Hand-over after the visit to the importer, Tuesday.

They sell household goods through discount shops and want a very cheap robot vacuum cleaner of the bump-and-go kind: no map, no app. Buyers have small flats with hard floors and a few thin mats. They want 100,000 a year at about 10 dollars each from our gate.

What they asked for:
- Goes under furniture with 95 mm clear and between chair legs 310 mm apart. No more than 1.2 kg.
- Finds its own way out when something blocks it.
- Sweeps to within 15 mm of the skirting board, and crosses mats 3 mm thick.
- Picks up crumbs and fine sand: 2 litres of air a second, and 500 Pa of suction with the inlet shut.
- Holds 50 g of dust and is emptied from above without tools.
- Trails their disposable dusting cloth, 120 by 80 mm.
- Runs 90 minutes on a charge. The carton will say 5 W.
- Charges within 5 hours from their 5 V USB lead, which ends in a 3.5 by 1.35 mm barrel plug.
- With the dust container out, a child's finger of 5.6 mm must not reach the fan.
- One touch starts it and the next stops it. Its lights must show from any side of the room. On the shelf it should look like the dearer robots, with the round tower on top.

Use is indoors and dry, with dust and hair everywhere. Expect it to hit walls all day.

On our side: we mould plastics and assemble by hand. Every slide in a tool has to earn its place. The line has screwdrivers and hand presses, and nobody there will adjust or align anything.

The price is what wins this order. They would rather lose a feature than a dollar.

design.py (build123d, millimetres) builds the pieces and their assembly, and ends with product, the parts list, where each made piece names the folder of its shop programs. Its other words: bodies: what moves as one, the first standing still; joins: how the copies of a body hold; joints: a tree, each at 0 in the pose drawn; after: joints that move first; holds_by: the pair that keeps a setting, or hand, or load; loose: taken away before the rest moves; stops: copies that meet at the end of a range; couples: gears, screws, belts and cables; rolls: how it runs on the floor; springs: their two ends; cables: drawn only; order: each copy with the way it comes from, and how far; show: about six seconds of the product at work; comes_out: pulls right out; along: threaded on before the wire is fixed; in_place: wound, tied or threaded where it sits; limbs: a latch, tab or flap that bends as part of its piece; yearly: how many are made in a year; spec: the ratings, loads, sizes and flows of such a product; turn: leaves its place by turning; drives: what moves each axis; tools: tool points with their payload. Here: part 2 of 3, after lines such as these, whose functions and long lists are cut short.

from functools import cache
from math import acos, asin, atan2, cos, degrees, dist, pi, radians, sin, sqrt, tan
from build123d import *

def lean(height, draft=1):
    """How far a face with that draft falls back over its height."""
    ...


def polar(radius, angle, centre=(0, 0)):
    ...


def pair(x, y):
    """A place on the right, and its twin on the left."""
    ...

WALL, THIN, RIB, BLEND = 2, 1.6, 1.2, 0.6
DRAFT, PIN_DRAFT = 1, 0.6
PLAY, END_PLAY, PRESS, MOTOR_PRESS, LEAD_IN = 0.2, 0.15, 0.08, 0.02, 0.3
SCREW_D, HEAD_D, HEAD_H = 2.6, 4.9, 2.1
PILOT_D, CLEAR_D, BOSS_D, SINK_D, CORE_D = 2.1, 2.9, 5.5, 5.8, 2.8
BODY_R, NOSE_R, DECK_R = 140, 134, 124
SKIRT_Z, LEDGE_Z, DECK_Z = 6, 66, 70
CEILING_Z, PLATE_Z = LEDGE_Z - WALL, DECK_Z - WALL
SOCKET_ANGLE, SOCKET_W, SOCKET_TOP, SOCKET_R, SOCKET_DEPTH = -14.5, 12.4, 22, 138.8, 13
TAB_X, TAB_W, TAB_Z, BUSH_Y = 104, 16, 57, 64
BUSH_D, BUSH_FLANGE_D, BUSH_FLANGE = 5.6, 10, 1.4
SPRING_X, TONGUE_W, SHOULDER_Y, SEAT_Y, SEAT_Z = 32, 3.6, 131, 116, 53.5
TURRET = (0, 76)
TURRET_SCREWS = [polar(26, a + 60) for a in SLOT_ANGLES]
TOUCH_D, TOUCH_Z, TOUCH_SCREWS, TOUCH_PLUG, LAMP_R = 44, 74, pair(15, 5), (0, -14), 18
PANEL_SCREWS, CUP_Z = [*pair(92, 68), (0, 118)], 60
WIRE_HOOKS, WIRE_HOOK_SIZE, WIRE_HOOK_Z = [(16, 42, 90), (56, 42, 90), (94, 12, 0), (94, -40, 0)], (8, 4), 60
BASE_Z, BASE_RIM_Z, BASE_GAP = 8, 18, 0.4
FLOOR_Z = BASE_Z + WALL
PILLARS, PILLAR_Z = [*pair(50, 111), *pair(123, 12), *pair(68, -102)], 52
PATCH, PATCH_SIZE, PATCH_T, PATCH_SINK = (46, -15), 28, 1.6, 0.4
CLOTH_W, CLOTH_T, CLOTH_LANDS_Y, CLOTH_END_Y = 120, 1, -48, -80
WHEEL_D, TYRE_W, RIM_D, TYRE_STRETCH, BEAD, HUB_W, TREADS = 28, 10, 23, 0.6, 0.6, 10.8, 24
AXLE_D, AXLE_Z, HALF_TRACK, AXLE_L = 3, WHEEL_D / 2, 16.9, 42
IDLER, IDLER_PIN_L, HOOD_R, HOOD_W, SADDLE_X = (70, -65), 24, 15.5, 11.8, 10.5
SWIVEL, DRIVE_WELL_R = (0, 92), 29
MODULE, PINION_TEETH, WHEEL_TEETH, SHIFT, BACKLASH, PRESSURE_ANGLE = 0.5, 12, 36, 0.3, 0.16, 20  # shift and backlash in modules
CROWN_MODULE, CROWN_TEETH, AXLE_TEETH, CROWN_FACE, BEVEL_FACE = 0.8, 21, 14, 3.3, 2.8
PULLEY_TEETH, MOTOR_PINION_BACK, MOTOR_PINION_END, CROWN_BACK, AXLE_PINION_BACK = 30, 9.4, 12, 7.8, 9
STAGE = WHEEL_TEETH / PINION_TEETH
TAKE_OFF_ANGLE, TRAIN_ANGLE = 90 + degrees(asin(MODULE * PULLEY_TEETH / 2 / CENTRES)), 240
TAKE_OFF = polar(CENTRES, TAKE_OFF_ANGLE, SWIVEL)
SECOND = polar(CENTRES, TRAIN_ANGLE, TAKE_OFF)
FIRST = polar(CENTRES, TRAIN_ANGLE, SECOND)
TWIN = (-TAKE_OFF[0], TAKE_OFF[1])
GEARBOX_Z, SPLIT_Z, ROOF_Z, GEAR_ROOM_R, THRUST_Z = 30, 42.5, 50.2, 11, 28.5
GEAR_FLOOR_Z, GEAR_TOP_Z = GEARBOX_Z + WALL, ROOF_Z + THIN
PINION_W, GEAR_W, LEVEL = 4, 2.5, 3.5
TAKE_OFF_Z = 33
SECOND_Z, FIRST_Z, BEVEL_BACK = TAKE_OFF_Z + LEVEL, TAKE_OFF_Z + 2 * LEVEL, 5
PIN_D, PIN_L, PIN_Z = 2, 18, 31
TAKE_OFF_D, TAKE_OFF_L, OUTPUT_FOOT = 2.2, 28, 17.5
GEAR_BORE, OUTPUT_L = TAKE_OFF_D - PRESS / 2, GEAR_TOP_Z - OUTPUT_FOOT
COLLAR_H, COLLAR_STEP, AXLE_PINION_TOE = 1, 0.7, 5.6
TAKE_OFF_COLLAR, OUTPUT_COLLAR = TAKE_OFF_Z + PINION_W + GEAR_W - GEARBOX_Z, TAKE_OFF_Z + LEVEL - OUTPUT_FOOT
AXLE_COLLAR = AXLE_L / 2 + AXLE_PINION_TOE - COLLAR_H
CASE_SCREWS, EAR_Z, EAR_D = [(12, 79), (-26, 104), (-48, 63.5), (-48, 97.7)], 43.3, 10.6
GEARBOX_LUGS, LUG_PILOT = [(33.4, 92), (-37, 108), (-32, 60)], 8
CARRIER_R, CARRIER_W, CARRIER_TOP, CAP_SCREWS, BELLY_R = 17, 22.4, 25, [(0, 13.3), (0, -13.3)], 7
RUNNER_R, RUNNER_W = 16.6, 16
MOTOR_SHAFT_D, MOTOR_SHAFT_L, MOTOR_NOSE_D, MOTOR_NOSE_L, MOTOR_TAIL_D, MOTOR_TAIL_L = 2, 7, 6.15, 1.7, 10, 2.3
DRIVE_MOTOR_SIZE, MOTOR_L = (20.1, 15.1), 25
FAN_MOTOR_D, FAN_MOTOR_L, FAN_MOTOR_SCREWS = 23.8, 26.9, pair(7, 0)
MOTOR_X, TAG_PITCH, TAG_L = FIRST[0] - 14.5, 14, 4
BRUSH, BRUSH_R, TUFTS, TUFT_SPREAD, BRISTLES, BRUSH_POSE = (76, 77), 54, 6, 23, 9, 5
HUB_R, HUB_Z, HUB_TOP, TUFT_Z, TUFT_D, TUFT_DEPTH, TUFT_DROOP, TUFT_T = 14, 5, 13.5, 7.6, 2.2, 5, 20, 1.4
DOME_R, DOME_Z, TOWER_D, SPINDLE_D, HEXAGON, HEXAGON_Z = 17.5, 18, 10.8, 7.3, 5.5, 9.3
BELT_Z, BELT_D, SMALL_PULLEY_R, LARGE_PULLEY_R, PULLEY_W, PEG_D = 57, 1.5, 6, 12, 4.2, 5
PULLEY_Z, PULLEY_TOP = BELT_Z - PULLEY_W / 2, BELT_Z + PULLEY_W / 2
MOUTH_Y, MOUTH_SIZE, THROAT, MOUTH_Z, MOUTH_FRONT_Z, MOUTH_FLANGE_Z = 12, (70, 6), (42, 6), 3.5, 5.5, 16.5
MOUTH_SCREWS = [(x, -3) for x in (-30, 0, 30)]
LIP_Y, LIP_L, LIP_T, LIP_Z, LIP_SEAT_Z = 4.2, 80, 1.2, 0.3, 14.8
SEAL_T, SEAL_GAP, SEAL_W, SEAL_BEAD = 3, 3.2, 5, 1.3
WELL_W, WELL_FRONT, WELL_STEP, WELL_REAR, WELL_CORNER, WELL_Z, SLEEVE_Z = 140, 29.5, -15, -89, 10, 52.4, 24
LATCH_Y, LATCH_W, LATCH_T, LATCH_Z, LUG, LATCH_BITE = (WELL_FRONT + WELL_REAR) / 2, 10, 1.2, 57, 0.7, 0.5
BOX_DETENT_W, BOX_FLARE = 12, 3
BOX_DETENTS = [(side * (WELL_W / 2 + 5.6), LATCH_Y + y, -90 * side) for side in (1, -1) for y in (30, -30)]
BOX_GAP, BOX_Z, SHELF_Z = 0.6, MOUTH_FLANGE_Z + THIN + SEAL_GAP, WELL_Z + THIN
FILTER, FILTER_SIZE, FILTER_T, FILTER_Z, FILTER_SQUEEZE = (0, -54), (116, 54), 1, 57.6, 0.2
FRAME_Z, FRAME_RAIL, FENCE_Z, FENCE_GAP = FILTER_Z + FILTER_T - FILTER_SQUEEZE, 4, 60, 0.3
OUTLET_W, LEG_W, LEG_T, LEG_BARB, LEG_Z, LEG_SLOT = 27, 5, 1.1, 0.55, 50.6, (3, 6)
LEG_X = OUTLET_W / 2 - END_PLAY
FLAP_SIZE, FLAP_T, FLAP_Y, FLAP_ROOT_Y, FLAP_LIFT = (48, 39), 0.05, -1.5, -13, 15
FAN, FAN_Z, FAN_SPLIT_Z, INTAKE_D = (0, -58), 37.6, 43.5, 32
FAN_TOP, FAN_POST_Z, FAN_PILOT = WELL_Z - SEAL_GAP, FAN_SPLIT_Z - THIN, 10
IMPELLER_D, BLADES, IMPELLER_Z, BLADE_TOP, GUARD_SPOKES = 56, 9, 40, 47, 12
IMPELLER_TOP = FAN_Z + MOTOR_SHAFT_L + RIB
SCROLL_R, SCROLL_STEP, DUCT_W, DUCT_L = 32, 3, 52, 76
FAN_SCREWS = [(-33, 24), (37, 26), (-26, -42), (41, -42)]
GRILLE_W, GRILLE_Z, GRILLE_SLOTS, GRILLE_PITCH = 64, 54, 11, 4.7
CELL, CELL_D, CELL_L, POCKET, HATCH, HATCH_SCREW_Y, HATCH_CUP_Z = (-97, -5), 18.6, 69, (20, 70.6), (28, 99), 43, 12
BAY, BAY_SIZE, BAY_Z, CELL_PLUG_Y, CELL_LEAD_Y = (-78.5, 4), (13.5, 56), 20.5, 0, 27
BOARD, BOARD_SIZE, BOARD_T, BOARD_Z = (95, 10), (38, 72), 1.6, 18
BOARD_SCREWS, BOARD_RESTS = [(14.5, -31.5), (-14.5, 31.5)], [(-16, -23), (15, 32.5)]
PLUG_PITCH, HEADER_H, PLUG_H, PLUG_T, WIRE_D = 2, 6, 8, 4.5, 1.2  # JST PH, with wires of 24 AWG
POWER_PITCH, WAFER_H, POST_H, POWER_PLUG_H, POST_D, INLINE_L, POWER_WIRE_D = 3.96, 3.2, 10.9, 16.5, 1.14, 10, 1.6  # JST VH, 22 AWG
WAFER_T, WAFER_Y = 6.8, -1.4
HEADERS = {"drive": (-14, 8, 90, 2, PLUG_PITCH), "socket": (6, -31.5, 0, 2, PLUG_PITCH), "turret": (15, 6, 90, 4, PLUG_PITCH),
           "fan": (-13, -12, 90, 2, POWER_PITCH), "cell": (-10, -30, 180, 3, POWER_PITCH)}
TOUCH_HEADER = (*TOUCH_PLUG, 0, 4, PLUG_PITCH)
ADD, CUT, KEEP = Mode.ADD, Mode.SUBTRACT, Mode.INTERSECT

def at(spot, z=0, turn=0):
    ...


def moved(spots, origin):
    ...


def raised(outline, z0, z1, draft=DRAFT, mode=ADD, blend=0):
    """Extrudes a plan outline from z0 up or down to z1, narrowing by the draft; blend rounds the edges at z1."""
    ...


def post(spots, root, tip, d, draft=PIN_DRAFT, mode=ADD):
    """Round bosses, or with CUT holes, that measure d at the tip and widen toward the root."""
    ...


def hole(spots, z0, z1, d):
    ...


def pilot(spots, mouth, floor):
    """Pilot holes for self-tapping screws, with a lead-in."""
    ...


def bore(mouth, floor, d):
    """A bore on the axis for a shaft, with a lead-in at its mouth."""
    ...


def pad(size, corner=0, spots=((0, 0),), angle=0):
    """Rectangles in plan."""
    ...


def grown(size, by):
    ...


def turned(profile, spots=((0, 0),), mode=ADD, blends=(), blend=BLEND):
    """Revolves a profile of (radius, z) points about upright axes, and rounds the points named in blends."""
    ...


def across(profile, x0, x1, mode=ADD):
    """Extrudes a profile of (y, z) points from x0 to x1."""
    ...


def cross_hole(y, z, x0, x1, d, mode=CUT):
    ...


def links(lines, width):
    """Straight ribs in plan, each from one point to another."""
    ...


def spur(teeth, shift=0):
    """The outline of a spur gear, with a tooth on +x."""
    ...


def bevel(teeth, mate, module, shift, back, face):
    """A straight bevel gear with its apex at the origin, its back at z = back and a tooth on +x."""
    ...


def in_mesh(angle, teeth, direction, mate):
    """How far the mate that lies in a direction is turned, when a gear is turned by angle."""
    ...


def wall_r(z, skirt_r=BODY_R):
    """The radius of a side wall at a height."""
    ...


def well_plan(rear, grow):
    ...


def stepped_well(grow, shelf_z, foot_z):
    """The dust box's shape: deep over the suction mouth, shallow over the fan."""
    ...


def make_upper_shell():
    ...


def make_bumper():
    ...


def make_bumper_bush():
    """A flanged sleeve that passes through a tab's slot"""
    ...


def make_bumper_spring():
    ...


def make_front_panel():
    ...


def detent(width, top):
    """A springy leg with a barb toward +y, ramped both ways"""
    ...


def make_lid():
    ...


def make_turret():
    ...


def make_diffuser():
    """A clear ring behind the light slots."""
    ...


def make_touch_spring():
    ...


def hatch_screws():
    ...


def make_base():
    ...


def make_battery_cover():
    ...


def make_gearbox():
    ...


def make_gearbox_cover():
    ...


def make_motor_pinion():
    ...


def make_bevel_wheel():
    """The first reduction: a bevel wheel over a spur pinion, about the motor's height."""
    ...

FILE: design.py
def make_reduction_gear():
    """It runs free on a pin, or is pressed on the take-off shaft, whose knurl lies under the wheel only."""
    top = PINION_W + GEAR_W
    with BuildPart() as gear:
        raised(spur(PINION_TEETH, SHIFT), 0, PINION_W, 0)
        raised(spur(WHEEL_TEETH, -SHIFT), PINION_W, top, 0)
        turned([(2.8, top), (3, top - 1), (6.6, top - 1), (6.8, top)], mode=CUT)
        bore(top, PINION_W, GEAR_BORE)
        bore(0, PINION_W, GEAR_BORE)
    return gear.part


def make_output_gear():
    foot, top = TAKE_OFF_Z + 0.5, TAKE_OFF_Z + LEVEL
    with BuildPart() as gear:
        raised(spur(WHEEL_TEETH, -SHIFT), foot, top, 0)
        post([(0, 0)], foot, GEAR_FLOOR_Z + END_PLAY, 6.4, 0)
        turned([(3.2, top), (3.4, top - 1.2), (6.6, top - 1.2), (6.8, top)], mode=CUT)
        bore(top, GEAR_FLOOR_Z, AXLE_D - PRESS)
    return gear.part


def pulley_rim(pitch_r):
    """The outline of a pulley with a groove for the round belt, from its foot to its top."""
    root, flange = pitch_r - BELT_D / 2, pitch_r + 0.9
    return [(flange, PULLEY_Z), (flange, BELT_Z - 1.3), (root, BELT_Z - 0.45), (root, BELT_Z + 0.45), (flange, BELT_Z + 1.3), (flange, PULLEY_TOP)]


def make_driving_pulley():
    foot = GEAR_TOP_Z + 0.4
    with BuildPart() as pulley:
        raised(spur(PULLEY_TEETH), foot, PULLEY_Z, 0)
        turned([(0, PULLEY_Z), *pulley_rim(SMALL_PULLEY_R), (0, PULLEY_TOP)])
        turned([(2.4, PULLEY_TOP), (2.5, PULLEY_Z - 0.8), (3.8, PULLEY_Z - 0.8), (3.9, PULLEY_TOP)], mode=CUT)
        # A groove sinks the gate
        turned([(4.3, foot), (4.4, foot + BLEND), (5.7, foot + BLEND), (5.8, foot)], mode=CUT)
        bore(foot, GEARBOX_Z + TAKE_OFF_L, GEAR_BORE)
    return pulley.part


def make_twin_pulley():
    foot = GEAR_TOP_Z + 0.4
    with BuildPart() as pulley:
        raised(spur(PULLEY_TEETH), foot, PULLEY_Z, 0)
        turned([(0, PULLEY_Z), *pulley_rim(SMALL_PULLEY_R), (0, PULLEY_TOP)])
        turned([(3.9, foot), (4, foot + THIN), (5.5, foot + THIN), (5.6, foot)], mode=CUT)
        post([(0, 0)], foot, PULLEY_TOP, PEG_D + PLAY, mode=CUT)
    return pulley.part


def shaft_profile(d, length, collar):
    """A length of wire with chamfered ends and a headed collar, as (radius, z); it is knurled where a hub is pressed on."""
    r, rim = d / 2, d / 2 + COLLAR_STEP
    return [(0, 0), (r - LEAD_IN, 0), (r, LEAD_IN), (r, collar), (rim, collar), (rim, collar + COLLAR_H), (r, collar + COLLAR_H),
            (r, length - LEAD_IN), (r - LEAD_IN, length), (0, length)]


def steel_shaft(d, length, collar):
    with BuildPart() as shaft:
        turned(shaft_profile(d, length, collar))
    return shaft.part


def make_output_shaft():
    return steel_shaft(AXLE_D, OUTPUT_L, OUTPUT_COLLAR)


def make_take_off_shaft():
    return steel_shaft(TAKE_OFF_D, TAKE_OFF_L, TAKE_OFF_COLLAR)


def make_axle():
    return steel_shaft(AXLE_D, AXLE_L, AXLE_COLLAR)


# Swivelling carrier and wheels

def carrier_plan(inset):
    with BuildSketch() as plan:
        Circle(CARRIER_R - inset)
        Rectangle(CARRIER_W - 2 * inset, 2 * CARRIER_R + 2, mode=KEEP)
        fillet(plan.vertices(), 2.5 - inset)
    return plan.sketch


def make_carrier():
    with BuildPart() as carrier:
        raised(carrier_plan(0), AXLE_Z, CARRIER_TOP)
        raised(carrier_plan(THIN), AXLE_Z, CARRIER_TOP - THIN, mode=CUT)
        post([(0, 0)], CARRIER_TOP, THRUST_Z - PLAY, 7, DRAFT)
        bore(THRUST_Z - PLAY, AXLE_Z, AXLE_D + PLAY)
        # Two greased runners bear the robot's weight, and keep the carrier upright against 60 mN m
        with BuildSketch() as runners:
            Circle(RUNNER_R)
            Circle(RUNNER_R - THIN, mode=CUT)
            Rectangle(RUNNER_W, 3 * RUNNER_R, mode=KEEP)
        raised(runners.sketch, CARRIER_TOP, GEARBOX_Z)
        post(CAP_SCREWS, CARRIER_TOP - THIN, AXLE_Z, BOSS_D)
        pilot(CAP_SCREWS, AXLE_Z, CARRIER_TOP - THIN)
        cross_hole(0, AXLE_Z, -CARRIER_W, CARRIER_W, AXLE_D + PLAY)
    return carrier.part


@cache
def belly(grow):
    """The trough in which the axle's pinion turns."""
    half = CARRIER_W / 2 - THIN + grow
    with BuildPart() as trough:
        with BuildSketch(Plane.XY.offset(AXLE_Z)):
            Trapezoid(2 * half, BELLY_R + grow, 88, align=(Align.CENTER, Align.MIN))
        revolve(axis=Axis((0, 0, AXLE_Z), (-1, 0, 0)), revolution_arc=180)
    return trough.part


def make_carrier_cap():
    with BuildPart() as cap:
        raised(carrier_plan(0), AXLE_Z, AXLE_Z - THIN, 0)
        add(belly(THIN - END_PLAY))
        add(belly(0), mode=CUT)
        hole(CAP_SCREWS, AXLE_Z - THIN, AXLE_Z, CLEAR_D)
        cross_hole(0, AXLE_Z, -CARRIER_W, CARRIER_W, AXLE_D + PLAY)
    return cap.part


def make_crown_gear():
    top, floor = CARRIER_TOP - THIN - AXLE_Z - END_PLAY, OUTPUT_FOOT - AXLE_Z
    with BuildPart() as gear:
        add(bevel(CROWN_TEETH, AXLE_TEETH, CROWN_MODULE, 0, CROWN_BACK, CROWN_FACE))
        post([(0, 0)], CROWN_BACK, top, 6, 0)
        post([(0, 0)], CROWN_BACK, floor - 1, 5.6, DRAFT)
        bore(top, floor, AXLE_D - PRESS)
    return gear.part


def make_axle_pinion():
    top = CARRIER_W / 2 - THIN - END_PLAY
    with BuildPart() as pinion:
        add(bevel(AXLE_TEETH, CROWN_TEETH, CROWN_MODULE, 0, AXLE_PINION_BACK, CROWN_FACE))
        post([(0, 0)], AXLE_PINION_TOE, top, 5.2, 0)
        # A groove sinks the gate
        turned([(2.6, AXLE_PINION_BACK), (2.7, AXLE_PINION_BACK - 0.5), (3.8, AXLE_PINION_BACK - 0.5), (3.9, AXLE_PINION_BACK)], mode=CUT)
        bore(AXLE_PINION_TOE, top, AXLE_D - PRESS)
    return pinion.part


def wheel_seat(radius, half):
    """The rim's outline with the bead that keeps the tyre on, from -half to half."""
    edge = radius - lean(half)
    return [(edge, -half), (radius, -1.2), (radius + BEAD, -0.6), (radius + BEAD, 0.6), (radius, 1.2), (edge, half)]


def wheel_body():
    half, rim, boss = TYRE_W / 2, RIM_D / 2 - THIN, AXLE_D / 2 + THIN
    side = [(rim, half), (rim - 0.2, THIN / 2), (boss + 0.2, THIN / 2), (boss, HUB_W / 2), (0, HUB_W / 2)]
    turned([*wheel_seat(RIM_D / 2, half), *side, *[(r, -z) for r, z in reversed(side)]])


def make_wheel_hub():
    with BuildPart() as hub:
        wheel_body()
        bore(-HUB_W / 2, AXLE_L / 2 - HALF_TRACK, AXLE_D - PRESS)
    return hub.part


def make_idler_hub():
    with BuildPart() as hub:
        wheel_body()
        for end in (HUB_W / 2, -HUB_W / 2):
            bore(end, 0, AXLE_D + PLAY)
    return hub.part


def make_tyre():
    half, tread = TYRE_W / 2, WHEEL_D / 2
    with BuildPart() as tyre:
        turned([*wheel_seat((RIM_D - TYRE_STRETCH) / 2, half), (tread - 1.2, half), (tread - 0.3, half - 1.5), (tread, 0), (tread - 0.3, 1.5 - half), (tread - 1.2, -half)])
        for way in (1, -1):
            with BuildSketch(Plane.XY.offset(way * 0.8)):
                with PolarLocations(tread, TREADS, 180 / TREADS):
                    Rectangle(1.4, 1)
            extrude(amount=way * half, mode=CUT)
    return tyre.part


# Brushes

def hexagon(across_flats):
    with BuildSketch() as plan:
        RegularPolygon(across_flats / 2, 6, major_radius=False)
    return plan.sketch


def make_brush_shaft():
    """Pulley, shaft and hexagon in one"""
    web, neck, rim = PULLEY_Z + THIN, DOME_Z - 0.3, LARGE_PULLEY_R - BELT_D / 2 - 1.4
    with BuildPart() as shaft:
        turned([(0, PULLEY_Z), *pulley_rim(LARGE_PULLEY_R), (rim, PULLEY_TOP), (rim - END_PLAY, web), (0, web)])
        raised(links([(polar(rim + 0.5, a), polar(rim + 0.5, a + 180)) for a in (0, 90)], RIB), web, PULLEY_TOP - 0.5, 0)
        post([(0, 0)], web, PULLEY_TOP, SPINDLE_D)
        post([(0, 0)], PULLEY_Z, neck, SPINDLE_D - 2 * lean(PULLEY_Z - neck, PIN_DRAFT))
        raised(hexagon(HEXAGON), neck, HEXAGON_Z, PIN_DRAFT)
        post([(0, 0)], PULLEY_TOP, neck + 4, 3.4, mode=CUT)
        pilot([(0, 0)], HEXAGON_Z, neck + 2)
    return shaft.part


def tuft_root(k=0):
    """Where a tuft leaves the hub: its z runs outward along the bristles."""
    return Location((0, 0, 0), (0, 0, k * 360 / TUFTS)) * Location((HUB_R, 0, TUFT_Z), (0, 90 + TUFT_DROOP, 0))


def make_brush_hub(drilled=True):
    """A cup with a hexagon socket, and a pad behind each tuft"""
    neck, floor = DOME_Z - 0.3, HUB_Z + THIN
    with BuildPart() as hub:
        turned([(0, HUB_Z), (HUB_R - 1, HUB_Z), (HUB_R, HUB_Z + 1), (HUB_R + 0.3, HUB_TOP), (HUB_R - 1.4, HUB_TOP), (HUB_R - 1.6, floor), (0, floor)])
        post([(0, 0)], floor, neck, 9.2)
        raised(links([(polar(7.5, k * 360 / TUFTS), polar(HUB_R - 1, k * 360 / TUFTS)) for k in range(TUFTS)], 3.7), floor, TUFT_Z + 4.2)
        raised(hexagon(HEXAGON + PLAY), neck, HEXAGON_Z, PIN_DRAFT, CUT)
        post([(0, 0)], HUB_Z, HEXAGON_Z - THIN, SINK_D - 0.2, DRAFT, CUT)
        hole([(0, 0)], HUB_Z, HEXAGON_Z, CLEAR_D)
        if drilled:
            with BuildPart(mode=Mode.PRIVATE) as drill:
                turned([(0, 1), (TUFT_D / 2, 1), (TUFT_D / 2, -TUFT_DEPTH), (0, -TUFT_DEPTH - 0.3 * TUFT_D)])
            with Locations(*[tuft_root(k) for k in range(TUFTS)]):
                add(drill.part, mode=CUT)
    return hub.part


def make_tuft():
    """A bundle of nylon bristles on +x of its hub. It fans out from its root, and the floor bends it up."""
    step, root = TUFT_SPREAD / BRISTLES, HUB_R + 0.5
    apex = (HUB_R - TUFT_D / 2 / tan(radians(TUFT_SPREAD / 2)) + 1.5, 0)
    outline = []
    for k in range(BRISTLES):
        angle = (k + 0.5) * step - TUFT_SPREAD / 2
        outline += [polar(BRUSH_R - apex[0], angle + side * 0.4 * step, apex) for side in (-1, 1)]
        outline.append(polar(HUB_R + 0.4 * (BRUSH_R - HUB_R) - apex[0], angle + step / 2, apex))
    lower = [(root, TUFT_Z - 0.9), (30, 2.35), (BRUSH_R, 0.02)]
    upper = [(r, z + TUFT_T) for r, z in lower]
    with BuildPart() as tuft:
        with BuildSketch(Plane.XZ):
            with BuildLine():
                ThreePointArc(*lower)
                Line(lower[2], upper[2])
                ThreePointArc(*upper)
                Line(upper[0], lower[0])
            make_face()
        extrude(amount=BRUSH_R / 2, both=True)
        with BuildSketch():
            Polygon((root, -0.8), *outline[:-1], (root, 0.8), align=None)
        extrude(amount=HUB_TOP, mode=KEEP)
        with Locations(tuft_root()):
            post([(0, 0)], 0.5 - TUFT_DEPTH, 2, TUFT_D + PRESS, 0)
    return tuft.part


def make_belt():
    """A round rubber belt, stretched from a geared pulley at the origin to a brush pulley on +x"""
    span = dist(TWIN, BRUSH)
    angle = degrees(acos((SMALL_PULLEY_R - LARGE_PULLEY_R) / span))
    small = [polar(SMALL_PULLEY_R, a) for a in (angle, 180, -angle)]
    large = [polar(LARGE_PULLEY_R, a, (span, 0)) for a in (-angle, 0, angle)]
    with BuildPart() as belt:
        with BuildLine() as path:
            Line(large[2], small[0])
            ThreePointArc(*small)
            Line(small[2], large[0])
            ThreePointArc(*large)
        with BuildSketch(Plane(path.wire() @ 0, z_dir=path.wire() % 0)):
            Circle(BELT_D / 2)
        sweep(path=path.wire())
    return belt.part


# Air path

@cache
def funnel():
    """The passage that narrows from the wide mouth to the throat, and so speeds the air up."""
    top = MOUTH_FLANGE_Z + THIN
    with BuildPart() as passage:
        for z, size in ((MOUTH_Z, MOUTH_SIZE), (MOUTH_FRONT_Z + 0.5, MOUTH_SIZE), (MOUTH_FLANGE_Z, THROAT), (top, THROAT)):
            with BuildSketch(Plane.XY.offset(z)):
                add(pad(grown(size, lean(top - z, PIN_DRAFT)), 2, [(0, MOUTH_Y)]))
        loft(ruled=True)
    return passage.part


@cache
def funnel_cores():
    """Two pockets that hollow the funnel's shoulders from above."""
    inner, outer = THROAT[0] / 2 + SEAL_W + PLAY, MOUTH_SIZE[0] / 2
    with BuildPart() as cores:
        raised(pad((outer - inner, MOUTH_SIZE[1]), 1.5, pair((inner + outer) / 2, MOUTH_Y)), MOUTH_FLANGE_Z + THIN, MOUTH_FRONT_Z + 3)
        with BuildSketch(Plane.XZ.offset(-MOUTH_Y)):
            side = [(outer, MOUTH_FRONT_Z + 0.5 + WALL), (THROAT[0] / 2, MOUTH_FLANGE_Z + WALL)]
            Polygon(*side, *[(-x, z) for x, z in reversed(side)], align=None)
        extrude(amount=MOUTH_SIZE[1], both=True, mode=CUT)
    return cores.part


def make_suction_mouth():
    top = MOUTH_FLANGE_Z + THIN
    with BuildPart() as mouth:
        raised(pad((LIP_L + 6, 30), 4, [(0, MOUTH_Y - 5)]), MOUTH_FLANGE_Z, top, 0)
        raised(pad(grown(MOUTH_SIZE, THIN + 0.2), 3.8, [(0, MOUTH_Y)]), MOUTH_FLANGE_Z, MOUTH_Z, PIN_DRAFT)
        add([funnel(), funnel_cores()], mode=CUT)
        # The front wall ends higher, to let crumbs in
        raised(pad((MOUTH_SIZE[0] - 4, MOUTH_SIZE[1]), 0, [(0, MOUTH_Y + MOUTH_SIZE[1] / 2)]), MOUTH_Z, MOUTH_FRONT_Z, 10, CUT)
        hole(MOUTH_SCREWS, MOUTH_FLANGE_Z, top, CLEAR_D)
    return mouth.part


def lip_section():
    """A blade with a head that the mouth squeezes on the base, as (y, z)."""
    side = [(LIP_T / 2 - 0.2, LIP_Z), (LIP_T / 2, MOUTH_Z), (LIP_T / 2, LIP_SEAT_Z), (2, LIP_SEAT_Z), (2, LIP_SEAT_Z + WALL)]
    return side + [(-y, z) for y, z in reversed(side)]


def make_scraper_lip():
    with BuildPart() as lip:
        across(lip_section(), -LIP_L / 2, LIP_L / 2)
    return lip.part


def make_inlet_seal():
    with BuildPart() as seal:
        with BuildSketch():
            RectangleRounded(*grown(THROAT, SEAL_W), SEAL_W + 2)
            RectangleRounded(*THROAT, 2, mode=CUT)
        extrude(amount=SEAL_T)
    return seal.part


def make_fan_seal():
    with BuildPart() as seal:
        with BuildSketch():
            Circle(INTAKE_D / 2 + SEAL_W)
            Circle(INTAKE_D / 2, mode=CUT)
        extrude(amount=SEAL_T)
    return seal.part


def throat(grow):
    return pad(grown(THROAT, grow), 2 + grow, [(0, MOUTH_Y)])


def riser_bore():
    """Cuts the riser's passage, which widens upward so that nothing jams in it."""
    raised(throat(PLAY + lean(SHELF_Z - BOX_Z, PIN_DRAFT)), SHELF_Z, BOX_Z, PIN_DRAFT, CUT)


def make_dust_box():
    """It holds 0.15 litres under the top of its riser."""
    floor, bead = BOX_Z + THIN, (SEAL_W - RIB) / 2
    with BuildPart() as box:
        add(stepped_well(-BOX_GAP, WELL_Z, BOX_Z))
        add(stepped_well(-BOX_GAP - THIN, SHELF_Z, floor), mode=CUT)
        # Two lugs for the cover's latches, in the well's finger scoops
        raised(pad((2 * LUG, LATCH_W), 0, pair(WELL_W / 2 - BOX_GAP, LATCH_Y)), LEDGE_Z, LATCH_Z, PIN_DRAFT)
        # A riser keeps the dirt from falling back
        raised(throat(PLAY + WALL), floor, SHELF_Z, PIN_DRAFT)
        riser_bore()
        # A bead for each seal
        raised(throat(bead + RIB), BOX_Z, BOX_Z - SEAL_BEAD, 0)
        raised(throat(bead), BOX_Z, BOX_Z - SEAL_BEAD, 0, CUT)
        post([FAN], WELL_Z, WELL_Z - SEAL_BEAD, INTAKE_D + 2 * (bead + RIB), 0)
        hole([FAN], WELL_Z, WELL_Z - SEAL_BEAD, INTAKE_D + 2 * bead)
        # The filter's fence, its seat, and the ribs that bear it
        raised(pad(grown(FILTER_SIZE, FENCE_GAP + THIN), 3 + THIN, [FILTER]), SHELF_Z, FENCE_Z)
        raised(pad(grown(FILTER_SIZE, FENCE_GAP), 3, [FILTER]), FENCE_Z, SHELF_Z, mode=CUT)
        seat = grown(FILTER_SIZE, RIB + 1 - FRAME_RAIL)
        with BuildSketch() as bed:
            add(pad(seat, 2.5, [FILTER]))
            add(pad(grown(seat, -RIB), 1.3, [FILTER]), mode=CUT)
            add(pad((28, RIB), 0, [(x, FILTER[1] + y) for x in (-34, 34) for y in (-12, 0, 12)]))
        raised(bed.sketch, SHELF_Z, FILTER_Z, PIN_DRAFT)
        # The outlet, with two flats under which the filter's legs catch
        with BuildSketch(Plane.XY.offset(WELL_Z)):
            with Locations(FAN):
                Circle(INTAKE_D / 2)
                Rectangle(OUTLET_W, 2 * INTAKE_D, mode=KEEP)
        extrude(amount=THIN, mode=CUT)
    return box.part


def latch():
    """An arm on the cover's edge, with a ramped barb toward -y that passes under a lug."""
    edge, top = LUG - lean(LEDGE_Z - LATCH_Z, PIN_DRAFT), LEDGE_Z + THIN
    face, barb = LUG + END_PLAY, edge - LATCH_BITE
    ramp = LATCH_Z - 0.05 - edge
    with BuildPart() as arm:
        across([(-1, LEDGE_Z), (face, LEDGE_Z), (face, ramp + face), (barb, ramp + barb), (barb, ramp + barb - 0.4), (face + 0.2, LATCH_Z - 2.4),
                (face + LATCH_T + 0.1, LATCH_Z - 2.4), (face + LATCH_T - 0.1, top), (-1, top)], -LATCH_W, LATCH_W)
        raised(pad((LATCH_W, 8)), top, LATCH_Z - 3, mode=KEEP)
    return arm.part


def make_dust_box_cover():
    """A plate with a spigot, latched on the box. Its four detents hold the box down on its seals, with 17 N in all."""
    inner = -BOX_GAP - THIN - PLAY
    with BuildPart() as cover:
        raised(well_plan(WELL_REAR, -BOX_GAP), LEDGE_Z, LEDGE_Z + THIN, 0)
        raised(well_plan(WELL_REAR, inner), LEDGE_Z, LEDGE_Z - 3)
        raised(well_plan(WELL_REAR, inner - RIB), LEDGE_Z - 3, LEDGE_Z, 0, CUT)
        with Locations(*[Location((side * (WELL_W / 2 - BOX_GAP), LATCH_Y, 0), (0, 0, -90 * side)) for side in (1, -1)]):
            add(latch())
        for x, y, turn in BOX_DETENTS:
            raised(pad((BOX_DETENT_W, 7), 0, [polar(3.5 + END_PLAY + 0.1, turn - 90, (x, y))], turn), LEDGE_Z, LEDGE_Z + THIN, 0)
            with Locations(at((x, y), 0, turn)):
                add(detent(BOX_DETENT_W, LEDGE_Z + THIN))
    return cover.part


def make_filter():
    with BuildPart() as felt:
        with BuildSketch():
            RectangleRounded(*FILTER_SIZE, 3)
            add(pad(LEG_SLOT, 1, pair(LEG_X, 0)), mode=CUT)
        extrude(amount=FILTER_T)
    return felt.part

def frame_leg():
    """A springy leg with a barb toward +y, ramped both ways."""
    ramp = WELL_Z + 0.1
    with BuildPart() as leg:
        across([(0, FRAME_Z), (0, ramp), (LEG_BARB, ramp - LEG_BARB), (LEG_BARB, ramp - LEG_BARB - 0.3), (-0.3, LEG_Z), (0.05 - LEG_T, LEG_Z),
                (-0.1 - LEG_T, FRAME_Z)], -LEG_W, LEG_W)
        raised(pad((LEG_W, 6)), FRAME_Z, LEG_Z, mode=KEEP)
    return leg.part


def make_filter_frame():
    """A grid that carries the felt and presses it on its seat. Its two legs snap into the box's outlet, and let go at about 3 N."""
    columns, rows, (length, width) = 4, 2, FILTER_SIZE
    window = [(size - 2 * FRAME_RAIL - (n - 1) * THIN) / n for size, n in zip(FILTER_SIZE, (columns, rows))]
    with BuildPart() as frame:
        with BuildSketch(Plane.XY.offset(FRAME_Z)):
            RectangleRounded(length, width, 3)
            with GridLocations(window[0] + THIN, window[1] + THIN, columns, rows):
                RectangleRounded(*window, 1, mode=CUT)
            # Lands that close the felt's slots
            add(pad(grown(LEG_SLOT, WALL), WALL, pair(LEG_X, 0)))
        extrude(amount=THIN)
        with Locations(*[at((side * LEG_X, 0), 0, -90 * side) for side in (1, -1)]):
            add(frame_leg())
        # A pull tab at each end and a fin on each side; the box's cover presses on all four
        raised(pad((THIN, 20), 0, pair((length - FRAME_RAIL) / 2, 0)), FRAME_Z + THIN, LEDGE_Z)
        raised(pad((8, THIN), 0, [(0, side * (width - FRAME_RAIL) / 2) for side in (1, -1)]), FRAME_Z + THIN, LEDGE_Z)
    return frame.part


def make_inlet_flap():
    """A film that is taped to the box's shelf and lies on the riser. 10 Pa lift it by 7, and it throws the dirt away from the filter."""
    with BuildPart() as flap:
        raised(pad(FLAP_SIZE, 3, [(0, FLAP_Y)]), SHELF_Z, SHELF_Z + FLAP_T, 0)
    return flap.part


@cache
def scroll(grow, end):
    """The fan's spiral of three arcs and the duct that runs on to y = -end, in plan."""
    half, r, side = SCROLL_STEP / 2, SCROLL_R + grow, DUCT_W / 2 + grow
    tongue, left = (-half - 2 * grow, half - sqrt(r**2 - 4 * grow**2)), (-half - r, half)
    top, right = (half, half + r + SCROLL_STEP), (half + r + 2 * SCROLL_STEP, -half)
    with BuildSketch() as plan:
        with BuildLine():
            RadiusArc(right, top, -r - 2 * SCROLL_STEP)
            RadiusArc(top, left, -r - SCROLL_STEP)
            RadiusArc(left, tongue, -r)
            Polyline(tongue, (-side, -64 + grow / 3), (-side, -end), (side, -end), (side, -64 - grow / 8), (right[0], -12 - grow / 8), right)
        make_face()
    return plan.sketch


def fan_half(z, lug_z):
    """One half of the fan's case, from the split to z, with its lugs."""
    with BuildSketch() as lugs:
        with Locations(*FAN_SCREWS):
            Circle(4)
        add(links([((x, y), (x * 0.65, y if y < 0 else y * 0.65)) if x > 0 or y > 0 else ((x, y), (-5, y)) for x, y in FAN_SCREWS], 7.9))
    raised(scroll(THIN, DUCT_L), FAN_SPLIT_Z, z)
    raised(lugs.sketch, FAN_SPLIT_Z, lug_z, 0)
    raised(scroll(0, DUCT_L + 2), FAN_SPLIT_Z, z + (THIN if z < FAN_SPLIT_Z else -THIN), mode=CUT)
    hole(FAN_SCREWS, FAN_SPLIT_Z, lug_z, CLEAR_D)


def make_fan_housing():
    with BuildPart() as housing:
        fan_half(FAN_Z, FAN_SPLIT_Z - THIN)
        # Pilot ring and holes for the 260 motor
        turned([(FAN_MOTOR_D / 2 + END_PLAY, FAN_Z), (FAN_MOTOR_D / 2 + 0.5, FAN_Z - 2.5), (FAN_MOTOR_D / 2 + 1.5, FAN_Z - 2.5), (FAN_MOTOR_D / 2 + 1.6, FAN_Z)])
        hole([(0, 0)], FAN_Z, FAN_Z + THIN, MOTOR_NOSE_D + PLAY)
        hole(FAN_MOTOR_SCREWS, FAN_Z, FAN_Z + THIN, 2.4)
    return housing.part


def make_fan_cover():
    with BuildPart() as cover:
        fan_half(FAN_TOP, FAN_SPLIT_Z + THIN)
        # Intake with a swirl guard, whose gaps stop a child's finger of 5.6
        with BuildSketch() as spoke:
            with BuildLine():
                RadiusArc(polar(3.5, 0), polar(INTAKE_D / 2 + 1, 45), -12)
                offset(amount=RIB / 2)
            make_face()
        with BuildSketch() as intake:
            Circle(INTAKE_D / 2)
            Circle(5.5, mode=CUT)
            with PolarLocations(0, GUARD_SPOKES):
                add(spoke.sketch, mode=CUT)
        raised(intake.sketch, FAN_TOP - THIN, FAN_TOP, 0, CUT)
    return cover.part


def make_impeller():
    rim, dome = IMPELLER_D / 2, IMPELLER_Z + 1.4
    with BuildPart() as impeller:
        turned([(0, dome), (9.5, dome), (12, IMPELLER_Z), (rim, IMPELLER_Z), (rim, IMPELLER_Z + RIB), (12.3, IMPELLER_Z + RIB), (9.8, dome + RIB), (0, dome + RIB)])
        post([(0, 0)], dome, IMPELLER_TOP, 5.2, DRAFT)
        post([(0, 0)], dome, IMPELLER_Z, 5.2, 0)
        bore(IMPELLER_Z, FAN_Z + MOTOR_SHAFT_L, MOTOR_SHAFT_D - MOTOR_PRESS)
        # Blades, curved backward for a clockwise run
        with BuildSketch() as section:
            with BuildLine():
                RadiusArc(polar(14.5, 0), polar(rim - 1, 40), -22)
                offset(amount=RIB / 2)
            make_face()
        with BuildPart(mode=Mode.PRIVATE) as blade:
            raised(section.sketch, IMPELLER_Z + RIB, BLADE_TOP)
        with PolarLocations(0, BLADES):
            add(blade.part)
    return impeller.part


def grille_shell(outer, inner, foot, top, width):
    """A piece of the rear wall, between two depths under its face."""
    with BuildPart() as piece:
        turned([(wall_r(foot) - inner, foot), (wall_r(foot) - outer, foot), (wall_r(top) - outer, top), (wall_r(top) - inner, top)])
        raised(pad((width + 2 * lean(GRILLE_Z - SKIRT_Z), 30), 0, [(0, -BODY_R)]), SKIRT_Z, GRILLE_Z, mode=KEEP)
    return piece.part


def make_exhaust_grille():
    duct_z, duct = (FAN_Z + FAN_TOP) / 2, (DUCT_W + 2 * THIN + 0.4, FAN_TOP - FAN_Z + 0.4)
    mouth = Plane((0, FAN[1] - DUCT_L + 2, duct_z), x_dir=(1, 0, 0), z_dir=(0, -1, 0))
    with BuildPart() as grille:
        add(grille_shell(0, WALL, SKIRT_Z, GRILLE_Z - PLAY, GRILLE_W - 2 * PLAY))
        # Flanges behind the shell's wall
        with BuildPart(mode=Mode.PRIVATE) as flange:
            add(grille_shell(WALL + END_PLAY, WALL + 1.4, BASE_RIM_Z + PLAY, FAN_Z - 4, GRILLE_W + 6))
            add(grille_shell(RIB, WALL + 0.5, BASE_RIM_Z + PLAY, FAN_Z - 4, GRILLE_W - 2 * PLAY))
            raised(pad((GRILLE_W - 4, 30), 0, [(0, -BODY_R)]), SKIRT_Z, GRILLE_Z, 0, CUT)
        add(flange.part)
        # Collar that goes over the fan's duct
        with BuildPart(mode=Mode.PRIVATE) as collar:
            with BuildSketch(mouth.offset(8)):
                RectangleRounded(*grown(duct, 1.4), 1.5)
            with BuildSketch(mouth):
                RectangleRounded(*grown(duct, 1.25), 1.35)
            loft(ruled=True)
            with BuildSketch(mouth.offset(8)):
                Rectangle(*grown(duct, -0.1))
            with BuildSketch(mouth):
                Rectangle(*grown(duct, 0.05))
            loft(ruled=True, mode=CUT)
            post([(0, 0)], SKIRT_Z, GRILLE_Z, 2 * (wall_r(GRILLE_Z) - WALL / 2), DRAFT, KEEP)
        add(collar.part)
        # One row of slots for the fan's air, two for the case's
        with BuildSketch(mouth):
            with GridLocations(GRILLE_PITCH, 0, GRILLE_SLOTS, 1):
                RectangleRounded(GRILLE_PITCH - 1.1, 8.4, 0.6)
            with Locations((0, -16)):
                with GridLocations(GRILLE_PITCH, 7.5, GRILLE_SLOTS, 2):
                    SlotOverall(5.5, 2.4, rotation=90)
        extrude(amount=12, mode=CUT)
    return grille.part


# Boards, bare

def pins(header):
    x, y, angle, count, pitch = header
    return [polar((k - (count - 1) / 2) * pitch, angle, (x, y)) for k in range(count)]


def make_main_board():
    with BuildPart() as board:
        raised(pad(BOARD_SIZE, 2), 0, BOARD_T, 0)
        hole(BOARD_SCREWS, 0, BOARD_T, 3)
        for header in HEADERS.values():
            hole(pins(header), 0, BOARD_T, 1.7 if header[4] == POWER_PITCH else 0.75)
    return board.part


def make_touch_board():
    with BuildPart() as board:
        post([(0, 0)], 0, BOARD_T, TOUCH_D, 0)
        hole(TOUCH_SCREWS, 0, BOARD_T, 3)
        hole(pins(TOUCH_HEADER), 0, BOARD_T, 0.75)
    return board.part


# Bought parts

def screw(length, d=SCREW_D, head_d=HEAD_D, head_h=HEAD_H, point=2):
    """A pan-head screw with a cross recess."""
    with BuildPart() as part:
        turned([(0, -length), (d / 2 - point / 2, -length), (d / 2, point - length), (d / 2, 0), (head_d / 2, 0), (head_d / 2, head_h), (0, head_h)])
        fillet(part.faces().sort_by(Axis.Z)[-1].edges(), 0.4 * head_h)
        raised(links([(polar(d / 2, a), polar(d / 2, a + 180)) for a in (0, 90)], 0.6), head_h, head_h - 1, 0, CUT)
    return part.part


def make_washer():
    with BuildPart() as washer:
        turned([(1.35, 0), (3, 0), (3, 0.5), (1.35, 0.5)])
    return washer.part


def dowel(d, length):
    with BuildPart() as pin:
        post([(0, 0)], 0, length, d, 0)
        chamfer(pin.edges().filter_by(GeomType.CIRCLE), d / 10)
    return pin.part


def make_gear_pin():
    return dowel(PIN_D, PIN_L)


def make_idler_pin():
    return dowel(AXLE_D, IDLER_PIN_L)


def motor_ends(length):
    """The bearing bosses of a can motor, and the room for its shaft."""
    post([(0, 0)], 0, MOTOR_NOSE_L, MOTOR_NOSE_D, 0)
    post([(0, 0)], -length, -length - MOTOR_TAIL_L, MOTOR_TAIL_D, 0)
    hole([(0, 0)], -MOTOR_L, MOTOR_NOSE_L, MOTOR_SHAFT_D + 0.04)


def make_drive_motor():
    with BuildPart() as motor:
        with BuildSketch():
            Circle(DRIVE_MOTOR_SIZE[0] / 2)
            Rectangle(DRIVE_MOTOR_SIZE[1], DRIVE_MOTOR_SIZE[0] + 1, mode=KEEP)
        extrude(amount=-MOTOR_L)
        motor_ends(MOTOR_L)
        raised(pad((0.4, 2), 0, [(0, TAG_PITCH / 2), (0, -TAG_PITCH / 2)]), -MOTOR_L, -MOTOR_L - TAG_L, 0)
    return motor.part


def make_fan_motor():
    with BuildPart() as motor:
        post([(0, 0)], 0, -FAN_MOTOR_L, FAN_MOTOR_D, 0)
        motor_ends(FAN_MOTOR_L)
        hole(FAN_MOTOR_SCREWS, 0, -3.5, 2)
        raised(pad((6, 2), 0, [(FAN_MOTOR_D / 2, TAG_PITCH / 2), (FAN_MOTOR_D / 2, -TAG_PITCH / 2)]), 2 - FAN_MOTOR_L, 2.4 - FAN_MOTOR_L, 0)
    return motor.part


def make_rotor():
    with BuildPart() as rotor:
        post([(0, 0)], END_PLAY - MOTOR_L, MOTOR_SHAFT_L, MOTOR_SHAFT_D, 0)
        chamfer(rotor.edges().sort_by(Axis.Z)[-1], 0.2)
    return rotor.part


def make_capacitor():
    """A ceramic disc on two leads that span a motor's tags."""
    with BuildPart() as capacitor:
        raised(pad((0.5, TAG_PITCH + 1)), 0, 0.5, 0)
        post([(2, 0)], 0, 2, 4.6, 0)
    return capacitor.part


def make_cell():
    with BuildPart() as cell:
        post([(0, 0)], -CELL_L / 2, CELL_L / 2, CELL_D, 0)
        fillet(cell.edges().filter_by(GeomType.CIRCLE), 1)
    return cell.part


def make_charging_socket():
    """A socket for a 3.5 x 1.35 barrel plug, facing +x; the base's rim enters its two grooves."""
    height = (BASE_Z + SOCKET_TOP) / 2
    with BuildPart() as socket:
        raised(pad((SOCKET_DEPTH, SOCKET_W), 0, [(-SOCKET_DEPTH / 2, 0)]), FLOOR_Z, SOCKET_TOP, 0)
        raised(pad((1.1, SOCKET_W), 0, [(-0.55, 0)]), BASE_Z, FLOOR_Z, 0)
        raised(pad((2.5, 2.4), 0, [(-2.35, SOCKET_W / 2), (-2.35, -SOCKET_W / 2)]), FLOOR_Z, SOCKET_TOP, 0, CUT)
        cross_hole(0, height, -9, 0, 4)
        cross_hole(0, height, -9, -1.5, 1.3, ADD)
        raised(pad((3, 0.4), 0, [(-SOCKET_DEPTH - 1.5, 2), (-SOCKET_DEPTH - 1.5, -2)]), height - 1, height + 1, 0)
    return socket.part


def make_header(poles):
    """JST PH header, top entry, with a slot for the plug's key."""
    row = (poles - 1) * PLUG_PITCH
    with BuildPart() as header:
        raised(pad((row + 3.9, PLUG_T)), 0, HEADER_H, 0)
        raised(pad((row + 2.8, 3.4)), 1.2, HEADER_H, 0, CUT)
        raised(pad((row, 2), 0, [(0, 2)]), 2, HEADER_H, 0, CUT)
        post(pins((0, 0, 0, poles, PLUG_PITCH)), 0, -3.4, 0.7, 0)
    return header.part


def wafer(poles, foot, tail):
    """The body that takes a JST VH plug: its posts, and the wall that keys and locks it."""
    row = (poles - 1) * POWER_PITCH
    with BuildPart() as body:
        raised(pad((row + 3.9, WAFER_T), 0, [(0, WAFER_Y)]), foot, WAFER_H, 0)
        raised(pad((row + 1.5, 1.7), 0, [(0, WAFER_Y + WAFER_T / 2 + 0.85)]), 0, POST_H - 1.5, 0)
        post(pins((0, 0, 0, poles, POWER_PITCH)), tail, POST_H, POST_D, 0)
    return body.part


def make_power_header(poles):
    return wafer(poles, 0, -3.7)


def make_inline_socket():
    return wafer(3, -INLINE_L, 0)


def make_power_plug(poles):
    row, back = (poles - 1) * POWER_PITCH, WAFER_Y + WAFER_T / 2
    with BuildPart() as plug:
        raised(pad((row + 3.9, WAFER_T - PLAY), 0, [(0, WAFER_Y)]), WAFER_H, POWER_PLUG_H, 0)
        across([(back - 1, POST_H), (back + 1.9, POST_H), (back + 1.9, 6), (back + 3, 6), (back + 3, POWER_PLUG_H - 1), (back - 1, POST_H + 2)], -2, 2)
        hole(pins((0, 0, 0, poles, POWER_PITCH)), WAFER_H, POST_H + 1, POST_D - MOTOR_PRESS)
    return plug.part


def make_plug(poles):
    row = (poles - 1) * PLUG_PITCH
    with BuildPart() as plug:
        raised(pad((row + 2.82, 3.42)), 1.2, HEADER_H, 0)
        raised(pad((row - PLAY, 1), 0, [(0, 1.7)]), 2.5, HEADER_H, 0)
        raised(pad((row + 3.8, PLUG_T)), HEADER_H, PLUG_H, 0)
    return plug.part


def make_cloth_patch():
    with BuildPart() as patch:
        raised(pad((PATCH_SIZE, PATCH_SIZE), 1), 0, -PATCH_T, 0)
    return patch.part


def make_mop_cloth():
    face = BASE_Z + PATCH_SINK - PATCH_T
    top = [(PATCH[1] + PATCH_SIZE / 2, face), (PATCH[1] - PATCH_SIZE / 2 - 3, face), (CLOTH_LANDS_Y, CLOTH_T), (CLOTH_END_Y, CLOTH_T)]
    with BuildPart() as cloth:
        across(top + [(y, z - CLOTH_T) for y, z in reversed(top)], -CLOTH_W / 2, CLOTH_W / 2)
        fillet([e for e in cloth.edges().filter_by(Axis.X) if top[3][0] + 1 < e.center().Y < top[0][0] - 1], 15)
    return cloth.part


# Places

def under(spot, z):
    """For a screw that goes in from below."""
    return Location((*spot, z), (180, 0, 0))


def along_x(x, y, z, way=1, turn=0):
    return Location((x, y, z), (0, 90 * way, 0)) * at((0, 0), 0, turn)


TAKE_OFF_TURN = in_mesh(0, WHEEL_TEETH, TAKE_OFF_ANGLE, PINION_TEETH)
SECOND_TURN = in_mesh(TAKE_OFF_TURN, WHEEL_TEETH, TRAIN_ANGLE, PINION_TEETH)
FIRST_TURN = in_mesh(SECOND_TURN, WHEEL_TEETH, TRAIN_ANGLE, PINION_TEETH)
PINION_TURN = 180 / PINION_TEETH - (FIRST_TURN - 180) * STAGE
BELT_ANGLE = degrees(atan2(BRUSH[1] - TWIN[1], BRUSH[0] - TWIN[0]))
BRUSH_PLACES = [at(spot, 0, degrees(atan2(spot[1], spot[0])) + 180 / TUFTS + BRUSH_POSE) for spot in pair(*BRUSH)]
WHEEL_PLACES = [along_x(x, y, AXLE_Z, x / abs(x)) for x, y in pair(HALF_TRACK, SWIVEL[1]) + pair(*IDLER)]
BOARD_TOP, CELL_Z, TAG_Z = BOARD_Z + BOARD_T, BASE_Z + THIN + CELL_D / 2, FAN_Z + 2.4 - FAN_MOTOR_L
ON_BOARD = {name: at(BOARD) * at((x, y), BOARD_TOP, angle) for name, (x, y, angle, _, _) in HEADERS.items()}
SMALL_HEADERS, LARGE_HEADERS = [ON_BOARD["drive"], ON_BOARD["socket"]], [ON_BOARD["turret"], at(TURRET) * under(TOUCH_PLUG, TOUCH_Z)]
BAY_WIRE_Z = BASE_Z + THIN + WAFER_T / 2 - WAFER_Y
CELL_PLUG = Location((BAY[0], CELL_PLUG_Y, BAY_WIRE_Z), (90, 180, 0))

# Screws by what they fasten, for each length. Each engages 6 mm or more, and is locked by the thread that it forms.
SCREWS = {
    "panel": [under(p, CUP_Z) for p in PANEL_SCREWS],
    "touch board": [at(p, TOUCH_Z + BOARD_T) for p in moved(TOUCH_SCREWS, TURRET)],
    "gearbox cover": [at(p, EAR_Z + THIN) for p in CASE_SCREWS],
    "twin pulley": [at(TWIN, PULLEY_TOP + PLAY + 0.5)],
    "carrier": [under(p, AXLE_Z - THIN) for p in moved(CAP_SCREWS, SWIVEL)],
    "gearbox": [at(p, GEAR_FLOOR_Z) for p in GEARBOX_LUGS],
    "mouth": [at(p, MOUTH_FLANGE_Z + THIN) for p in MOUTH_SCREWS],
    "main board": [at(p, BOARD_TOP) for p in moved(BOARD_SCREWS, BOARD)],
    "battery cover": [under(p, HATCH_CUP_Z - THIN) for p in hatch_screws()],
    "shell": [under(p, PILLAR_Z - WALL) for p in PILLARS],
    "brushes": [under(p, HEXAGON_Z - THIN) for p in pair(*BRUSH)],
}
LONG_SCREWS = {
    "fan": [at(p, FAN_SPLIT_Z + THIN) for p in moved(FAN_SCREWS, FAN)],
    "turret": [under(p, CEILING_Z) for p in moved(TURRET_SCREWS, TURRET)],
    "bumper": [under(p, TAB_Z - WALL / 2 - PLAY - BUSH_FLANGE) for p in pair(TAB_X, BUSH_Y)],
}


def copies(name, first, last):
    return [f"{name}-{k}" for k in range(first, last + 1)]


def screws_of(what):
    """The names of the screws that fasten something."""
    for name, table in (("Screw", SCREWS), ("Long screw", LONG_SCREWS)):
        owners = [owner for owner, places in table.items() for _ in places]
        if what in table:
            return [f"{name}-{k + 1}" for k, owner in enumerate(owners) if owner == what]


if __name__ == "__main__":
    bush, spring, reduction, gear_pin = make_bumper_bush(), make_bumper_spring(), make_reduction_gear(), make_gear_pin()
    hub, idler_hub, tyre, idler_pin, patch = make_wheel_hub(), make_idler_hub(), make_tyre(), make_idler_pin(), make_cloth_patch()
    brush_shaft, brush_hub, tuft, belt = make_brush_shaft(), make_brush_hub(), make_tuft(), make_belt()
    usual_screw, long_screw, motor_screw = screw(8), screw(10), screw(4, 2, 4, 1.6, 0.3)
    header_2, header_4, plug_2, plug_4, capacitor = make_header(2), make_header(4), make_plug(2), make_plug(4), make_capacitor()
    cell_plug = make_power_plug(3)
    assembly = Compound(children=[
        Location() * make_base(),  # Base-1
        Location() * make_upper_shell(),  # Upper shell-1
        Location() * make_front_panel(),  # Front panel-1
        Location() * make_lid(),  # Lid-1
        Location() * make_bumper(),  # Bumper-1
        *[at(p) * bush for p in pair(TAB_X, BUSH_Y)],  # Bumper bush
        *[Location((x, SEAT_Y, TAB_Z), (-90, 0, 0)) * spring for x in (SPRING_X, -SPRING_X)],  # Bumper spring
        at(TURRET) * make_turret(),  # Turret-1
        at(TURRET) * make_diffuser(),  # Diffuser-1
        at(TURRET, TOUCH_Z) * make_touch_board(),  # Touch board-1
        at(TURRET, TOUCH_Z + BOARD_T) * make_touch_spring(),  # Touch spring-1
        Location() * make_gearbox(),  # Gearbox-1
        Location() * make_gearbox_cover(),  # Gearbox cover-1
        along_x(MOTOR_X, FIRST[1], SPLIT_Z) * make_drive_motor(),  # Drive motor-1
        along_x(MOTOR_X, FIRST[1], SPLIT_Z) * make_rotor(),  # Drive rotor-1
        along_x(*FIRST, SPLIT_Z, -1, PINION_TURN) * make_motor_pinion(),  # Motor pinion-1
        at(FIRST, SPLIT_Z, FIRST_TURN) * make_bevel_wheel(),  # Bevel wheel-1
        at(SECOND, SECOND_Z, SECOND_TURN) * reduction,  # Reduction gear-1
        at(TAKE_OFF, TAKE_OFF_Z, TAKE_OFF_TURN) * reduction,  # Reduction gear-2
        *[at(p, PIN_Z) * gear_pin for p in (FIRST, SECOND)],  # Gear pin
        at(TAKE_OFF, GEARBOX_Z) * make_take_off_shaft(),  # Take-off shaft-1
        at(SWIVEL) * make_output_gear(),  # Output gear-1
        at(SWIVEL, OUTPUT_FOOT) * make_output_shaft(),  # Output shaft-1
        at(TAKE_OFF) * make_driving_pulley(),  # Driving pulley-1
        at(TWIN, 0, in_mesh(0, PULLEY_TEETH, 0, PULLEY_TEETH)) * make_twin_pulley(),  # Twin pulley-1
        at(TWIN, PULLEY_TOP + PLAY) * make_washer(),  # Washer-1
        at(SWIVEL) * make_carrier(),  # Carrier-1
        at(SWIVEL) * make_carrier_cap(),  # Carrier cap-1
        at(SWIVEL, AXLE_Z) * make_crown_gear(),  # Crown gear-1
        along_x(*SWIVEL, AXLE_Z, 1, 180 / AXLE_TEETH) * make_axle_pinion(),  # Axle pinion-1
        along_x(-AXLE_L / 2, SWIVEL[1], AXLE_Z) * make_axle(),  # Axle-1
        *[place * hub for place in WHEEL_PLACES[:2]],  # Wheel hub
        *[place * idler_hub for place in WHEEL_PLACES[2:]],  # Idler hub
        *[place * tyre for place in WHEEL_PLACES],  # Tyre
        *[along_x(x - IDLER_PIN_L / 2, y, AXLE_Z) * idler_pin for x, y in pair(*IDLER)],  # Idler pin
        *[place * brush_shaft for place in BRUSH_PLACES],  # Brush shaft
        *[place * brush_hub for place in BRUSH_PLACES],  # Brush hub
        *[place * at((0, 0), 0, k * 360 / TUFTS) * tuft for place in BRUSH_PLACES for k in range(TUFTS)],  # Tuft
        at(TWIN, BELT_Z, BELT_ANGLE) * belt,  # Belt-1
        at(TAKE_OFF, BELT_Z, 180 - BELT_ANGLE) * belt,  # Belt-2
        Location() * make_suction_mouth(),  # Suction mouth-1
        at((0, LIP_Y)) * make_scraper_lip(),  # Scraper lip-1
        at((0, MOUTH_Y), MOUTH_FLANGE_Z + THIN) * make_inlet_seal(),  # Inlet seal-1
        Location() * make_dust_box(),  # Dust box-1
        Location() * make_dust_box_cover(),  # Dust box cover-1
        Location() * make_inlet_flap(),  # Inlet flap-1
        at(FILTER, FILTER_Z) * make_filter(),  # Filter-1
        at(FILTER) * make_filter_frame(),  # Filter frame-1
        at(FAN, FAN_TOP) * make_fan_seal(),  # Fan seal-1
        at(FAN) * make_fan_housing(),  # Fan housing-1
        at(FAN) * make_fan_cover(),  # Fan cover-1
        at(FAN) * make_impeller(),  # Impeller-1
        at(FAN, FAN_Z) * make_fan_motor(),  # Fan motor-1
        at(FAN, FAN_Z) * make_rotor(),  # Fan rotor-1
        *[at(p, FAN_Z + THIN) * motor_screw for p in moved(FAN_MOTOR_SCREWS, FAN)],  # Motor screw
        Location() * make_exhaust_grille(),  # Exhaust grille-1
        at((MOTOR_X - MOTOR_L - 3, FIRST[1]), SPLIT_Z + 0.2, 180) * capacitor,  # Capacitor-1
        at((FAN_MOTOR_D / 2 + 1, FAN[1]), TAG_Z) * capacitor,  # Capacitor-2
        at(BOARD, BOARD_Z) * make_main_board(),  # Main board-1
        *[place * header_2 for place in SMALL_HEADERS],  # Two-pin header
        *[place * plug_2 for place in SMALL_HEADERS],  # Two-pin plug
        ON_BOARD["fan"] * make_power_header(2),  # Fan header-1
        ON_BOARD["fan"] * make_power_plug(2),  # Fan plug-1
        ON_BOARD["cell"] * make_power_header(3),  # Cell header-1
        *[place * cell_plug for place in (ON_BOARD["cell"], CELL_PLUG)],  # Cell plug
        CELL_PLUG * make_inline_socket(),  # Inline socket-1
        *[place * header_4 for place in LARGE_HEADERS],  # Four-pin header
        *[place * plug_4 for place in LARGE_HEADERS],  # Four-pin plug
        at(polar(SOCKET_R, SOCKET_ANGLE), 0, SOCKET_ANGLE) * make_charging_socket(),  # Charging socket-1
        Location((*CELL, CELL_Z), (90, 0, 0)) * make_cell(),  # Cell-1
        Location() * make_battery_cover(),  # Battery cover-1
        *[at(p, BASE_Z + PATCH_SINK) * patch for p in pair(*PATCH)],  # Cloth patch
        Location() * make_mop_cloth(),  # Mop cloth-1
        *[place * usual_screw for places in SCREWS.values() for place in places],  # Screw
        *[place * long_screw for places in LONG_SCREWS.values() for place in places],  # Long screw
    ])


# Rails. VBAT: 3.7 V from the 18650 pack, whose own board cuts off on a short or an empty cell; 1.4 A in use, 5.4 A if both motors
# stood still at once. Plus, minus and thermistor pass a 10 A plug in the bay, the 10 A plug J1 and a 4 A slow fuse.
# VBUS: 5 V, 1 A from the charging socket (J2), through a resettable fuse, a clamp and a diode to the TC4056A, which charges from 0 to 45 C.
# 2V8: one regulator for the controller on the main board, and one for the touch chip alone, in the turret.
# Drive motor (0.55 A, 1.9 stalled): J3 (2 A), MOSFET Q1 (5.7 A), a shunt. Fan motor (0.8 A, 3.6 stalled): J4 (10 A), Q2, a shunt.
# The controller ramps the fan up, then the drive. It cuts both when the drive takes 0.9 A for 2 s, the fan 1.5 A for 0.2 s, the cell
# falls under 3.1 V or the charging lead is in. Each motor also has a resettable fuse.
# Touch key and lamps: J5, four wires (supply, ground, key, lamps). The touch chip toggles; when off, it holds both gates low by diodes,
# whatever the controller does. The lamps pulse while charging, stay lit when full, and flash for a stall or a low cell.
# Pin 1 of each plug is plus, and red.
RED, BLACK, YELLOW, WHITE = "red plastic", "black plastic", "yellow plastic", "white plastic"


def leads(starts, way_out, route, ends, way_in, colours, d=WIRE_D):
    """Wires side by side from their terminals, along a route, to others"""
    middle = [sum(map(Vector, group), Vector()) / len(group) for group in (starts, ends)]
    line = [middle[0], *map(Vector, route), middle[1]]
    ways = [((b - a).normalized() + (c - b).normalized()).normalized() for a, b, c in zip(line, line[1:], line[2:])]
    wires = []
    for k, colour in enumerate(colours):
        aside = (k - (len(colours) - 1) / 2) * (d + 0.1)
        points = [(p + w.cross(Vector(0, 0, 1)).normalized() * aside, w) for p, w in zip(line[1:], ways)]
        points = [(Vector(starts[k]), Vector(way_out)), *points, (Vector(ends[k]), Vector(way_in))]
        wires.append({"d": d, "finish": colour, "through": [["frame", list(p), list(w)] for p, w in points]})
    return wires


def plug_tops(name):
    height = POWER_PLUG_H if HEADERS[name][4] == POWER_PITCH else PLUG_H
    return [(*p, BOARD_TOP + height) for p in moved(pins(HEADERS[name]), BOARD)]


def bay_ends(along):
    """The terminals of the plug and socket in the bay, from pin 1 on."""
    return [tuple((CELL_PLUG * at(pin, along)).position) for pin in pins((0, 0, 0, 3, POWER_PITCH))]


UP, DOWN, LOW, HOOKED = (0, 0, 1), (0, 0, -1), FLOOR_Z + 2, WIRE_HOOK_Z + RIB + 1
